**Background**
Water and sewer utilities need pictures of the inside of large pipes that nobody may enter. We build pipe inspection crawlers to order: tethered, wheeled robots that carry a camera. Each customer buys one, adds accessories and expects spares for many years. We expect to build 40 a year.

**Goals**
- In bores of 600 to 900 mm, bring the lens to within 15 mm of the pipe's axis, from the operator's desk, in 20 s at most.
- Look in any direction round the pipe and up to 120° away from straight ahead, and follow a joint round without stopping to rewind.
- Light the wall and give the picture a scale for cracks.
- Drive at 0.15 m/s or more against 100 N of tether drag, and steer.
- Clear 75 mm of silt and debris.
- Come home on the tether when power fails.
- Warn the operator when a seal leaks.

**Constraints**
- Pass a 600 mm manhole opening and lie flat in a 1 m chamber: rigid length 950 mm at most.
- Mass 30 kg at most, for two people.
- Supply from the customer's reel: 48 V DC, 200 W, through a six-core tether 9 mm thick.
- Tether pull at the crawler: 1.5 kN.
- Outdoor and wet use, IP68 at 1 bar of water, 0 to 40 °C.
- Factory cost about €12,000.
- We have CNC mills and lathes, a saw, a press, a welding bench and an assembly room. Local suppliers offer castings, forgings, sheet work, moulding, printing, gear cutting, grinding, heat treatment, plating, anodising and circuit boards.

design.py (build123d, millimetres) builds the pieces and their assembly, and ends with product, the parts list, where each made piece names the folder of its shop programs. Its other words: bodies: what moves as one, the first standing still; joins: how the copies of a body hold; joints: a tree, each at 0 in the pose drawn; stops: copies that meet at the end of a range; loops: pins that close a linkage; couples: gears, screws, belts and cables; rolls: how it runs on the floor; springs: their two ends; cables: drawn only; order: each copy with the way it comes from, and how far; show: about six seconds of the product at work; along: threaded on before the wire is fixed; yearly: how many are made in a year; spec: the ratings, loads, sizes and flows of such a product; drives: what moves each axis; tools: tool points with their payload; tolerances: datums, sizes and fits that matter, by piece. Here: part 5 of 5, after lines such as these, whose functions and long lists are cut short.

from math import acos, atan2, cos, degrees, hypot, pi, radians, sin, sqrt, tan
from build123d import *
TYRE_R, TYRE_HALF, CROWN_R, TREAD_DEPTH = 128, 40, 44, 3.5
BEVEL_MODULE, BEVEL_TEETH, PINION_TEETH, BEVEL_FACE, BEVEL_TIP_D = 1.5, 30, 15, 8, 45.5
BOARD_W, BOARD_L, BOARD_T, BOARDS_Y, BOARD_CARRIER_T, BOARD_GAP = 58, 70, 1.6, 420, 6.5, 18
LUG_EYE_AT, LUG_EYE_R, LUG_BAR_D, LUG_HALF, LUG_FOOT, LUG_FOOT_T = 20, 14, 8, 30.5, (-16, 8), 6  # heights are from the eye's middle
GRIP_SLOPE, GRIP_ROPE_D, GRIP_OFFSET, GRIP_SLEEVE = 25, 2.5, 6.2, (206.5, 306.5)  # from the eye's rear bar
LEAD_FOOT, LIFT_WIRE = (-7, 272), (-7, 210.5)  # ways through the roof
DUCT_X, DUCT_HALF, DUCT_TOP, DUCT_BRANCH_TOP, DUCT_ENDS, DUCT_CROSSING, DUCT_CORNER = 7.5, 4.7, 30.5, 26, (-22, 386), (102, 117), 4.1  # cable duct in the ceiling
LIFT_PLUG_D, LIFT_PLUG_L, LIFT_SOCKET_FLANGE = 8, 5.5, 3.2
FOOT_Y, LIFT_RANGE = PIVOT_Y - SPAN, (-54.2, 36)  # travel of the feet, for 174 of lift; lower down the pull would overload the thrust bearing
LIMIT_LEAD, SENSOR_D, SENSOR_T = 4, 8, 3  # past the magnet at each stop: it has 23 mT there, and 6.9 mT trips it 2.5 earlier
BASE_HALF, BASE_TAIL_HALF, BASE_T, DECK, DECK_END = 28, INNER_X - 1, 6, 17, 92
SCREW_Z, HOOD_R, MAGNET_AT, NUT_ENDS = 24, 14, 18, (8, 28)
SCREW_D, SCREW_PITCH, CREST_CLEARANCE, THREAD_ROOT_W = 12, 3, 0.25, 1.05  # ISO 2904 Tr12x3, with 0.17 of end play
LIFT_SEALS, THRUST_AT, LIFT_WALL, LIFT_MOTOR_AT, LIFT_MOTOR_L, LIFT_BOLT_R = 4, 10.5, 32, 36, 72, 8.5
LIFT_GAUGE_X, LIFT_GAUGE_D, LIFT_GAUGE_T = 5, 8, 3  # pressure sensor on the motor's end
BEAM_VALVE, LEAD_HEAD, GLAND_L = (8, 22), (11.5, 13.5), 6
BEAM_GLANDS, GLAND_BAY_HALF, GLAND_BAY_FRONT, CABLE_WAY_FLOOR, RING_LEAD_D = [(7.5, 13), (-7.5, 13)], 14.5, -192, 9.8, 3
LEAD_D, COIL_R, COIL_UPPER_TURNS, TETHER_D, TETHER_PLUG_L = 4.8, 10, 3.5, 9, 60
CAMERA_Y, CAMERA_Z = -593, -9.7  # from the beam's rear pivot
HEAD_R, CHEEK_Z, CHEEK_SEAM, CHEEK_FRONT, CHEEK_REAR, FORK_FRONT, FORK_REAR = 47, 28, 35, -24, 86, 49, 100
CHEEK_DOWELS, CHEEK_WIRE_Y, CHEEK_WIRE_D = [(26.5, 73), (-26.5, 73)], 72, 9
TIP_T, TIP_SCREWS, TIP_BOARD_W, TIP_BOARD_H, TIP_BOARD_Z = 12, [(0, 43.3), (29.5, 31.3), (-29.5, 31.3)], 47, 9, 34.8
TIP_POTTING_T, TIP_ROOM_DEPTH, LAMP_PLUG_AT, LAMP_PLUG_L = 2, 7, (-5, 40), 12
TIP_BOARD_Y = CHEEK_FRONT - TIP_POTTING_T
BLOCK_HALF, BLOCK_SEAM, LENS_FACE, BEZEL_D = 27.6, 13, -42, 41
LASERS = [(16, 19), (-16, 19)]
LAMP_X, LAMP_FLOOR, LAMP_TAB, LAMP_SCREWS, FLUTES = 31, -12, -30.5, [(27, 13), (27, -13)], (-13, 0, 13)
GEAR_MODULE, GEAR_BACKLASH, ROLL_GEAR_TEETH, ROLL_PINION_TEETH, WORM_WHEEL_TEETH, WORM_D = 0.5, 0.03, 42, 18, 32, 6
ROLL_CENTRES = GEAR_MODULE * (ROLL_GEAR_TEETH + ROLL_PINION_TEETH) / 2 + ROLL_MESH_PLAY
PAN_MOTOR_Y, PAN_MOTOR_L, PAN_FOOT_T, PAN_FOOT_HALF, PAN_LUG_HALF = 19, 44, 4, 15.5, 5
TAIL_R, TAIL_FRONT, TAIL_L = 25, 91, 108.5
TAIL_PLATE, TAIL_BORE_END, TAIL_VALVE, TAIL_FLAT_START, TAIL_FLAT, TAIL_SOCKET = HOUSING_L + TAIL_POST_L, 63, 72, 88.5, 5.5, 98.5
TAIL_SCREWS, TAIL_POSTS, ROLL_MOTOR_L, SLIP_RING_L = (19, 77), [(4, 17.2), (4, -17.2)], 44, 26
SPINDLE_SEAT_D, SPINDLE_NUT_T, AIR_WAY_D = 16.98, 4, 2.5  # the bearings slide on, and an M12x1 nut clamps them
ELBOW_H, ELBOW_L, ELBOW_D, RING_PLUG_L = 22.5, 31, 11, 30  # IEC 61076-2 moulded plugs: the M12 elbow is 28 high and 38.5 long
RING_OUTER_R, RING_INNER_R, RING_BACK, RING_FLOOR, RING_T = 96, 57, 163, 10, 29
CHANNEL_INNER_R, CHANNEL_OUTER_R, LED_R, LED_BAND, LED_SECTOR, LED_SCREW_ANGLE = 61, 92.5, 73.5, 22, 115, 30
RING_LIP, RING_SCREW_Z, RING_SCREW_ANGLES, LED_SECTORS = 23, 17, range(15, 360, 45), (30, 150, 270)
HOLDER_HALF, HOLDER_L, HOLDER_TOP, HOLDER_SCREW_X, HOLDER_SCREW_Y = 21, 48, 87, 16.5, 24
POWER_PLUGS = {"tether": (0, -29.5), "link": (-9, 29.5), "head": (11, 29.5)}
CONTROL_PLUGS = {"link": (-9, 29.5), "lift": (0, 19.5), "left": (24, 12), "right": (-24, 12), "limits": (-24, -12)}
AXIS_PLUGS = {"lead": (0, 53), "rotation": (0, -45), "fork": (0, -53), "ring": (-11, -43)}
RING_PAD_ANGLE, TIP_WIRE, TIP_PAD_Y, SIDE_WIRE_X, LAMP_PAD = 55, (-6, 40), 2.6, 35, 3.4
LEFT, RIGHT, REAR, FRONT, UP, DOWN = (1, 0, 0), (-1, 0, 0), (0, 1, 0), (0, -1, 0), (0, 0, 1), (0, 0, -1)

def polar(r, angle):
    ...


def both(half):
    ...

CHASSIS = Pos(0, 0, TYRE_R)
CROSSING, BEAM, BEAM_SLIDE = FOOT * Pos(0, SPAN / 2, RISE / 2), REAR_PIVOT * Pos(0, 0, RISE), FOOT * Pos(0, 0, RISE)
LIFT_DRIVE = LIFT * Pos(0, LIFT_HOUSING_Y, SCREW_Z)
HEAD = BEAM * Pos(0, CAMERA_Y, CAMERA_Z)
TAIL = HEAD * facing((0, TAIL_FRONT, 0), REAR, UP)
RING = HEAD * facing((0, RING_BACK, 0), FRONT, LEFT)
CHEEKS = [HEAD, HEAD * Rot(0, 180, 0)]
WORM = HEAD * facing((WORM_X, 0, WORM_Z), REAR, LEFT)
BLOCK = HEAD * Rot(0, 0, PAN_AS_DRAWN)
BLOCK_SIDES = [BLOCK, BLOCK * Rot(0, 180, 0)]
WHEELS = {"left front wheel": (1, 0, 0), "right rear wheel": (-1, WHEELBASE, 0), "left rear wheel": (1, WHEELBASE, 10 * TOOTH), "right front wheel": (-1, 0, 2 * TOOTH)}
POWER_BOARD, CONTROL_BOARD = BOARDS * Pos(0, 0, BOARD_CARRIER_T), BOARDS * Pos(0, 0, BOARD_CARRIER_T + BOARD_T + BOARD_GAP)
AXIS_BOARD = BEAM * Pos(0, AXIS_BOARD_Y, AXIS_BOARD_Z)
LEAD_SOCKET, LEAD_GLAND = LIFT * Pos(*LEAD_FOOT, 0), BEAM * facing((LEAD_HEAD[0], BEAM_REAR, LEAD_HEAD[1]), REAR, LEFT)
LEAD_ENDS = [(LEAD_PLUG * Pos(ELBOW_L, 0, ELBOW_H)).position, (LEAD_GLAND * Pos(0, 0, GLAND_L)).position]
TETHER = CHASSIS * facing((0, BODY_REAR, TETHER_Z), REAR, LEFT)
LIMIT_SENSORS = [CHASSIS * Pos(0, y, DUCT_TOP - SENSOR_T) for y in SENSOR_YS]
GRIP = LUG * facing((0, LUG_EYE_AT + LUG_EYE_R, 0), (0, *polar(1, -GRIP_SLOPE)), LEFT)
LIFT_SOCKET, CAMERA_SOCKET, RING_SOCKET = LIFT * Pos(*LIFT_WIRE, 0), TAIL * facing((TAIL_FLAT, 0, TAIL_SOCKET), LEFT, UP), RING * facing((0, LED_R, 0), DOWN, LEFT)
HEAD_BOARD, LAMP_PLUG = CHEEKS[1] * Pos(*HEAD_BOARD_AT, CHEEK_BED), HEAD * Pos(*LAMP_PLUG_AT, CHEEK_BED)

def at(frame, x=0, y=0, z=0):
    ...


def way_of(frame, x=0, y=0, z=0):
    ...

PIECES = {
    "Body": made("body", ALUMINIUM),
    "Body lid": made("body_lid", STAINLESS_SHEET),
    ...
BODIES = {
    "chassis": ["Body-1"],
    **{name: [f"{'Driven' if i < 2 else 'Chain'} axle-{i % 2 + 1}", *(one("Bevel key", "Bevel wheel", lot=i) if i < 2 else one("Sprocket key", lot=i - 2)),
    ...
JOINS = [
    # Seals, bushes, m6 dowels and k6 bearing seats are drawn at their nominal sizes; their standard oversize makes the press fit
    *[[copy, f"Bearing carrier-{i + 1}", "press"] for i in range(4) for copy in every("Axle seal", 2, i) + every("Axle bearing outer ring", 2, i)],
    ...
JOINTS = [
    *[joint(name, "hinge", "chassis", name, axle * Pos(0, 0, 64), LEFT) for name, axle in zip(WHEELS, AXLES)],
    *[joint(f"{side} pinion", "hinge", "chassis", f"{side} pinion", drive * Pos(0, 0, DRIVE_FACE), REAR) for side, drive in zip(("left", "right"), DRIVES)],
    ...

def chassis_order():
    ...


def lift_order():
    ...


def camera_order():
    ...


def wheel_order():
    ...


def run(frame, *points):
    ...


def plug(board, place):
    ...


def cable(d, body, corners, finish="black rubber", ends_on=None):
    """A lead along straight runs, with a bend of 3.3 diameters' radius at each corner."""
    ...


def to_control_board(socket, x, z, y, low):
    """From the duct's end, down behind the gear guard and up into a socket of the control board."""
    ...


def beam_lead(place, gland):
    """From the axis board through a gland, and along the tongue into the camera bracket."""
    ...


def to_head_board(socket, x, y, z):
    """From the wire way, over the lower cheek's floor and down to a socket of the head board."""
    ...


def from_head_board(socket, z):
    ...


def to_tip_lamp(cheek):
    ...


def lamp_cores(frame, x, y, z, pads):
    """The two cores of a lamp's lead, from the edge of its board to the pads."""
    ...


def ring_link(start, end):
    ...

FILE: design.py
FLOOR, PAIR = TETHER_D / 2 - TYRE_R, ("red plastic", "black plastic")
CABLES = [
    # The tether's aramid braid takes the reel's pull, and the grip hands it to the towing lug; the plug hangs on a slack bight
    cable(TETHER_D, "chassis", run(TETHER, (0, 0, 3 + TETHER_PLUG_L), (0, 0, 86)) + run(CHASSIS, (0, 598, -105))
          + run(GRIP, (0, GRIP_OFFSET, GRIP_SLEEVE[0] - 28), (0, GRIP_OFFSET, GRIP_SLEEVE[1] + 30)) + run(CHASSIS, (0, 900, FLOOR)), "yellow plastic"),
    cable(4, "chassis", run(TETHER, (0, 0, -8), (0, 0, -15.5)) + plug(POWER_BOARD, POWER_PLUGS["tether"])),
    cable(1.6, "chassis", plug(POWER_BOARD, POWER_PLUGS["link"]) + run(CHASSIS, (-9, 380, 6), (-9, 380, -19)) + plug(CONTROL_BOARD, CONTROL_PLUGS["link"]), "grey plastic"),
    *[cable(4, "chassis", run(CHASSIS, (x, y, sqrt(100 - x * x)), (x, y, 28.4)) + to_control_board(side, x, 28.4, 382.5, -21)) for side, x, y in (("left", 9, 170), ("right", 4.9, 181.5))],
    *[cable(1.8, "chassis", run(sensor, (-SENSOR_D / 2, 0, SENSOR_T / 2), (-10, 2, SENSOR_T / 2)) + run(CHASSIS, (x - 2 * DUCT_X - 1.5, DUCT_CROSSING[0], 28), (x, DUCT_CROSSING[1], 23.5))
            + to_control_board("limits", x, 23.5, 378.2, -15)) for sensor, x in zip(LIMIT_SENSORS, (11.2, 9.3))],
    cable(3, "chassis", run(LIFT_DRIVE, (LIFT_WIRE[0], LIFT_MOTOR_AT + LIFT_MOTOR_L, 1)) + run(LIFT_SOCKET, (0, 0, SCREW_Z - 5), (0, 0, BASE_T + LIFT_PLUG_L))),
    cable(1.2, "chassis", run(LIFT_DRIVE, (LIFT_GAUGE_X - 3, LIFT_MOTOR_AT + LIFT_MOTOR_L + LIFT_GAUGE_T / 2, -2.6))
          + run(LIFT_SOCKET, (2.4, 1.5, SCREW_Z - 8), (2.4, 1.5, BASE_T + LIFT_PLUG_L))),
    cable(3, "chassis", run(CHASSIS, (LIFT_WIRE[0] + 5, LIFT_WIRE[1] + 3.3, 20.9), (7, 220, 20.9), (7, 232, 25.3)) + to_control_board("lift", 7, 25.3, 378.7, -20)),
    cable(3, "chassis", run(LEAD_SOCKET, (0, -2, -9.4)) + run(CHASSIS, (7, 271, 24.2), (4.4, 300, 24.2), (4.4, 367.6, 24.2), (9, 383, 8.2)) + plug(POWER_BOARD, POWER_PLUGS["head"])),
    cable(LEAD_D, "beam", run(LEAD_GLAND, (0, 0, GLAND_L), (0, 0, -8), (-1.5, 3.5, -17), (-1.5, 3.5, -48)) + plug(AXIS_BOARD, AXIS_PLUGS["lead"])),
    cable(LEAD_D, "beam", beam_lead(AXIS_PLUGS["fork"], BEAM_GLANDS[0]) + run(CAMERA_SOCKET, (60, 0, 3 + ELBOW_H), (ELBOW_L, 0, 3 + ELBOW_H))),
    cable(3, "beam", run(CAMERA_SOCKET, (0, 0, -6)) + run(TAIL, (-5.5, 0, TAIL_SOCKET - 6), (-1.5, 0, TAIL_PLATE + SLIP_RING_L))),
    cable(1.8, "beam", run(CAMERA_SOCKET, (3, 0, -6)) + run(TAIL, (6.5 - ROLL_CENTRES, 0, TAIL_SOCKET + 3))),
    cable(RING_LEAD_D, "beam", beam_lead(AXIS_PLUGS["ring"], BEAM_GLANDS[1]) + run(BEAM, (BEAM_GLANDS[1][0], -330, 20.5))
          + run(HEAD * Pos(0, RING_BACK, 0), (BEAM_GLANDS[1][0], HOLDER_L - 5, 20.5 - CAMERA_Z), (0, HOLDER_L - 5, LED_R)) + run(RING_SOCKET, (0, 0, 3 + RING_PLUG_L))),
    cable(1.2, "beam", run(RING_SOCKET, (0, 0, -6), (0, 0, -16)) + run(RING, (*polar(LED_R, LED_SECTORS[0] + RING_PAD_ANGLE), RING_FLOOR + BOARD_T)), "white plastic"),
    *[cable(1.2, "beam", ring_link(a + RING_PAD_ANGLE, a + 120 - RING_PAD_ANGLE), "white plastic") for a in LED_SECTORS[:2]],
    *[cable(1.6, "fork", run(CHEEKS[1], (x, TAIL_FRONT + TAIL_PLATE - 8, 0), (x, CHEEK_WIRE_Y + 1.7, 0)) + to_head_board(socket, x, CHEEK_WIRE_Y + 1.7, 41.8))
      for socket, x in (("supply", -1.8), ("pan drive", 0), ("signals", 1.8))],
    cable(2, "fork", run(WORM, (0, 0, PAN_MOTOR_Y + PAN_MOTOR_L)) + run(HEAD, (1, CHEEK_WIRE_Y - 1.3, 40)) + to_head_board("pan motor", -1, CHEEK_WIRE_Y - 1.3, 39.8)),
    cable(1.2, "fork", run(LAMP_PLUG, (0, -LAMP_PLUG_L / 2, 2), (0, -LAMP_PLUG_L / 2 - 3, 2)) + to_tip_lamp(CHEEKS[0])),
    cable(1.2, "fork", run(LAMP_PLUG, (0, LAMP_PLUG_L / 2, 2), (0, LAMP_PLUG_L / 2 + 3, 2)) + run(HEAD, (-4, 60, 41.3), (-2, CHEEK_WIRE_Y - 1.3, 41.3))
          + to_head_board("upper lamp", 2, CHEEK_WIRE_Y - 1.3, 39.8)),
    cable(1.2, "fork", from_head_board("lower lamp", 41.3) + to_tip_lamp(CHEEKS[1])),
    *[cable(1.6, "fork", from_head_board(socket, 41.6) + run(CHEEKS[1], (x, -0.8, 41.6), (x, -0.8, 30), (2 * x, 0, 16)), ends_on="lens block")
      for socket, x in zip(("zoom", "lasers"), both(0.8))],
    *[cable(1.2, "lens block", run(side, (20.7, 4, 0), (SIDE_WIRE_X, 4, 0), (SIDE_WIRE_X, LAMP_FLOOR - BOARD_T, 0))) for side in BLOCK_SIDES],
    *[cable(0.5, "fork", *core) for cheek in CHEEKS for core in lamp_cores(cheek, TIP_WIRE[0], TIP_BOARD_Y, TIP_WIRE[1], [(u, TIP_BOARD_Z + TIP_PAD_Y - TIP_WIRE[1]) for u in both(LAMP_PAD)])],
    *[cable(0.5, "lens block", *core) for side in BLOCK_SIDES for core in lamp_cores(side, SIDE_WIRE_X, LAMP_FLOOR, 0, [(0, v) for v in both(LAMP_PAD)])],
    *[cable(1, "lens block", run(BLOCK, (x + u, -10, 16), (x + u, -18, z), (x + u, -26, z)), colour) for x, z in LASERS for u, colour in zip(both(1.2), PAIR)],
]

product = {
    "name": "Pipe inspection crawler robot",
    "yearly": 40,
    "pieces": PIECES,
    "bodies": BODIES,
    "joins": JOINS,
    "joints": JOINTS,
    "loops": [{"between": ["outer arms", "inner arms"], "at": at(CROSSING), "axis": list(LEFT)},
              {"between": ["beam slider", "inner arms"], "at": at(BEAM_SLIDE), "axis": list(LEFT)}],
    "stops": [{"joint": "lift", "at": end, "between": ["Outer pin-1", "Lift base-1"]} for end in LIFT_RANGE],
    "couples": [
        {"follows": "left pinion", "drive": "left front wheel", "ratio": -BEVEL_TEETH / PINION_TEETH, "between": ["Bevel pinion-1", "Bevel wheel-1"]},
        {"follows": "right pinion", "drive": "right rear wheel", "ratio": -BEVEL_TEETH / PINION_TEETH, "between": ["Bevel pinion-2", "Bevel wheel-2"]},
        {"follows": "left rear wheel", "drive": "left front wheel", "between": ["Sprocket-3", "Sprocket-1"], "belt": "Chain-1"},
        {"follows": "right front wheel", "drive": "right rear wheel", "between": ["Sprocket-4", "Sprocket-2"], "belt": "Chain-2"},
        {"follows": "lift screw", "drive": "lift", "ratio": -360 / SCREW_PITCH, "between": ["Lift screw-1", "Crosshead nut-1"]},
        {"follows": "rotation pinion", "drive": "camera rotation", "ratio": -ROLL_GEAR_TEETH / ROLL_PINION_TEETH, "between": ["Rotation pinion-1", "Rotation gear-1"]},
        {"follows": "pan worm", "drive": "camera pan", "ratio": -WORM_WHEEL_TEETH, "between": ["Pan worm-1", "Pan worm wheel-1"]},
    ],
    "drives": [
        {"joint": "left front wheel", "by": ["Drive gearhead-1", "Drive shaft-1"], "rated": 10, "peak": 20, "speed": 90},
        {"joint": "right rear wheel", "by": ["Drive gearhead-2", "Drive shaft-2"], "rated": 10, "peak": 20, "speed": 90},
        {"joint": "lift", "by": ["Lift motor-1", "Lift motor shaft-1"], "rated": 640, "peak": 1000, "speed": 8},
        {"joint": "camera rotation", "by": ["Rotation motor-1", "Rotation motor shaft-1"], "rated": 0.5, "peak": 0.8, "speed": 30},
        {"joint": "camera pan", "by": ["Pan motor-1", "Pan motor shaft-1"], "rated": 0.3, "peak": 0.5, "speed": 25},
    ],
    "rolls": {"along": list(FRONT), "wheels": [[name, f"Tyre-{i + 1}"] for i, name in enumerate(WHEELS)]},
    # The coiled lead stretches like a spring, but is a six-core cable and bears none of the lift's load
    "springs": [{"copy": "Coiled lead-1", "from": ["chassis", list(LEAD_ENDS[0])], "to": ["beam", list(LEAD_ENDS[1])]}],
    "tools": [{"on": "Lens bezel-1", "at": at(BLOCK, y=LENS_FACE), "payload_kg": 0}],  # it carries nothing but its own camera
    # Rails:   48 V 4.2 A  from the reel's isolated supply, by the tether and its socket to the power board (fuse, TVS, reverse diode)
    #          24 V 5 A    first step-down converter on the power board, by the link ribbon to the control board, which measures this rail:
    #                      4.7 A with both wheel bridges at their limit and the clutches on; the lift runs only while the wheels stand
    #          24 V 2 A    second converter, by the coiled lead to the axis board: 1.4 A with all lamps and both camera drives on
    #          12 V 1.5 A  step-down converter on the axis board: camera motors, zoom module, head lamps
    #          5 V 0.5 A   converter on the control board: encoders, limit sensors, lift pressure sensor; 0.1 A from a regulator on the axis board: encoders, lasers
    #          3.3 V 0.1 A regulators on the control, axis and head boards: controllers, RS-485, inclinometers, pressure sensors, Hall switch
    # Wheels:  2 motors, 24 V, 1.1 A, 2.1 A peak, a DRV8871 (set to 2.13 A, 10.5 N m at the gearhead) each on the control board; their clutches on its MOSFET Q1;
    #          their encoders on its timers; one 8-core lead a side
    # Lift:    motor 24 V, 0.9 A, 1.3 A peak, on the third DRV8871 (set to 1.36 A), with its encoder and pressure sensor by the 8-pole socket in the roof; 2 Hall limit sensors by leads in the duct
    # Camera:  rotation and pan motors, 12 V, 0.4 A peak, a DRV8871 each on the axis board, with their encoders by the camera lead and its 17-pole plug; 13 lines go on
    #          through the slip ring, ground on two rings, to the head board, which has the sockets of pan motor, lamps and, through the hollow trunnion, zoom module and lasers
    #          Its sockets of like size have like pins: 2 tip lamps, 3 lamp return and sensor bus, 4 lasers and side lamps, 5 zoom module, 6 pan motor
    #          The head board's inclinometer gives the rotation's true angle, its Hall switch the pan's zero, and its pressure sensor the head's fill;
    #          a port expander on their bus reads the Hall switch and switches the lasers
    # Lights:  ring 24 V 0.8 A by the ring lead and its plug on the axis board's Q2, its water sensor by the third pole; tip and side lamps on its Q1, which dims them until the cheeks are safe to touch; lasers on the head board's Q1
    # Stop:    the button is on the cable reel, which is left out: it cuts the tether's 48 V, so all motors stop and the clutches open; the reel then hauls in at driving speed
    # Each lead is drawn as one strand, without its slack and its board plug
    "cables": CABLES,
    "order": chassis_order() + lift_order() + camera_order() + wheel_order(),
    "show": [
        {"move": {"lift": -50}, "seconds": 1},
        {"light": True, "move": {"roll": 300}, "seconds": 1.5},
        {"move": {"lift": 20}, "seconds": 1.2},
        {"move": {"camera pan": 110}, "seconds": 0.8},
        {"move": {"camera rotation": 360}, "seconds": 2},
        {"move": {"camera pan": 0, "lift": 0}, "seconds": 0.8},
    ],
    "tolerances": {"Rotation spindle": {"features": [{"at": [SPINDLE_SEAT_D / 2, 0, 20], "size": [-0.007, 0.011]}]},  # bearing seats, both sliding fits
                   "Lens block": {"features": [{"at": [5, 0, z], "size": "h6"} for z in both(CHEEK_SEAM - 2)]}},
    "spec": {"grams": 25000,
             "volts": 48, "watts": 200, "ip": 68, "use": "outdoor, wet", "celsius": [0, 40],  # sealed for 1 bar of water
             "loads": [{"on": "Towing lug-1", "newtons": 1500, "way": way_of(GRIP, z=1), "at": at(GRIP, z=-LUG_BAR_D / 2)}]},
}
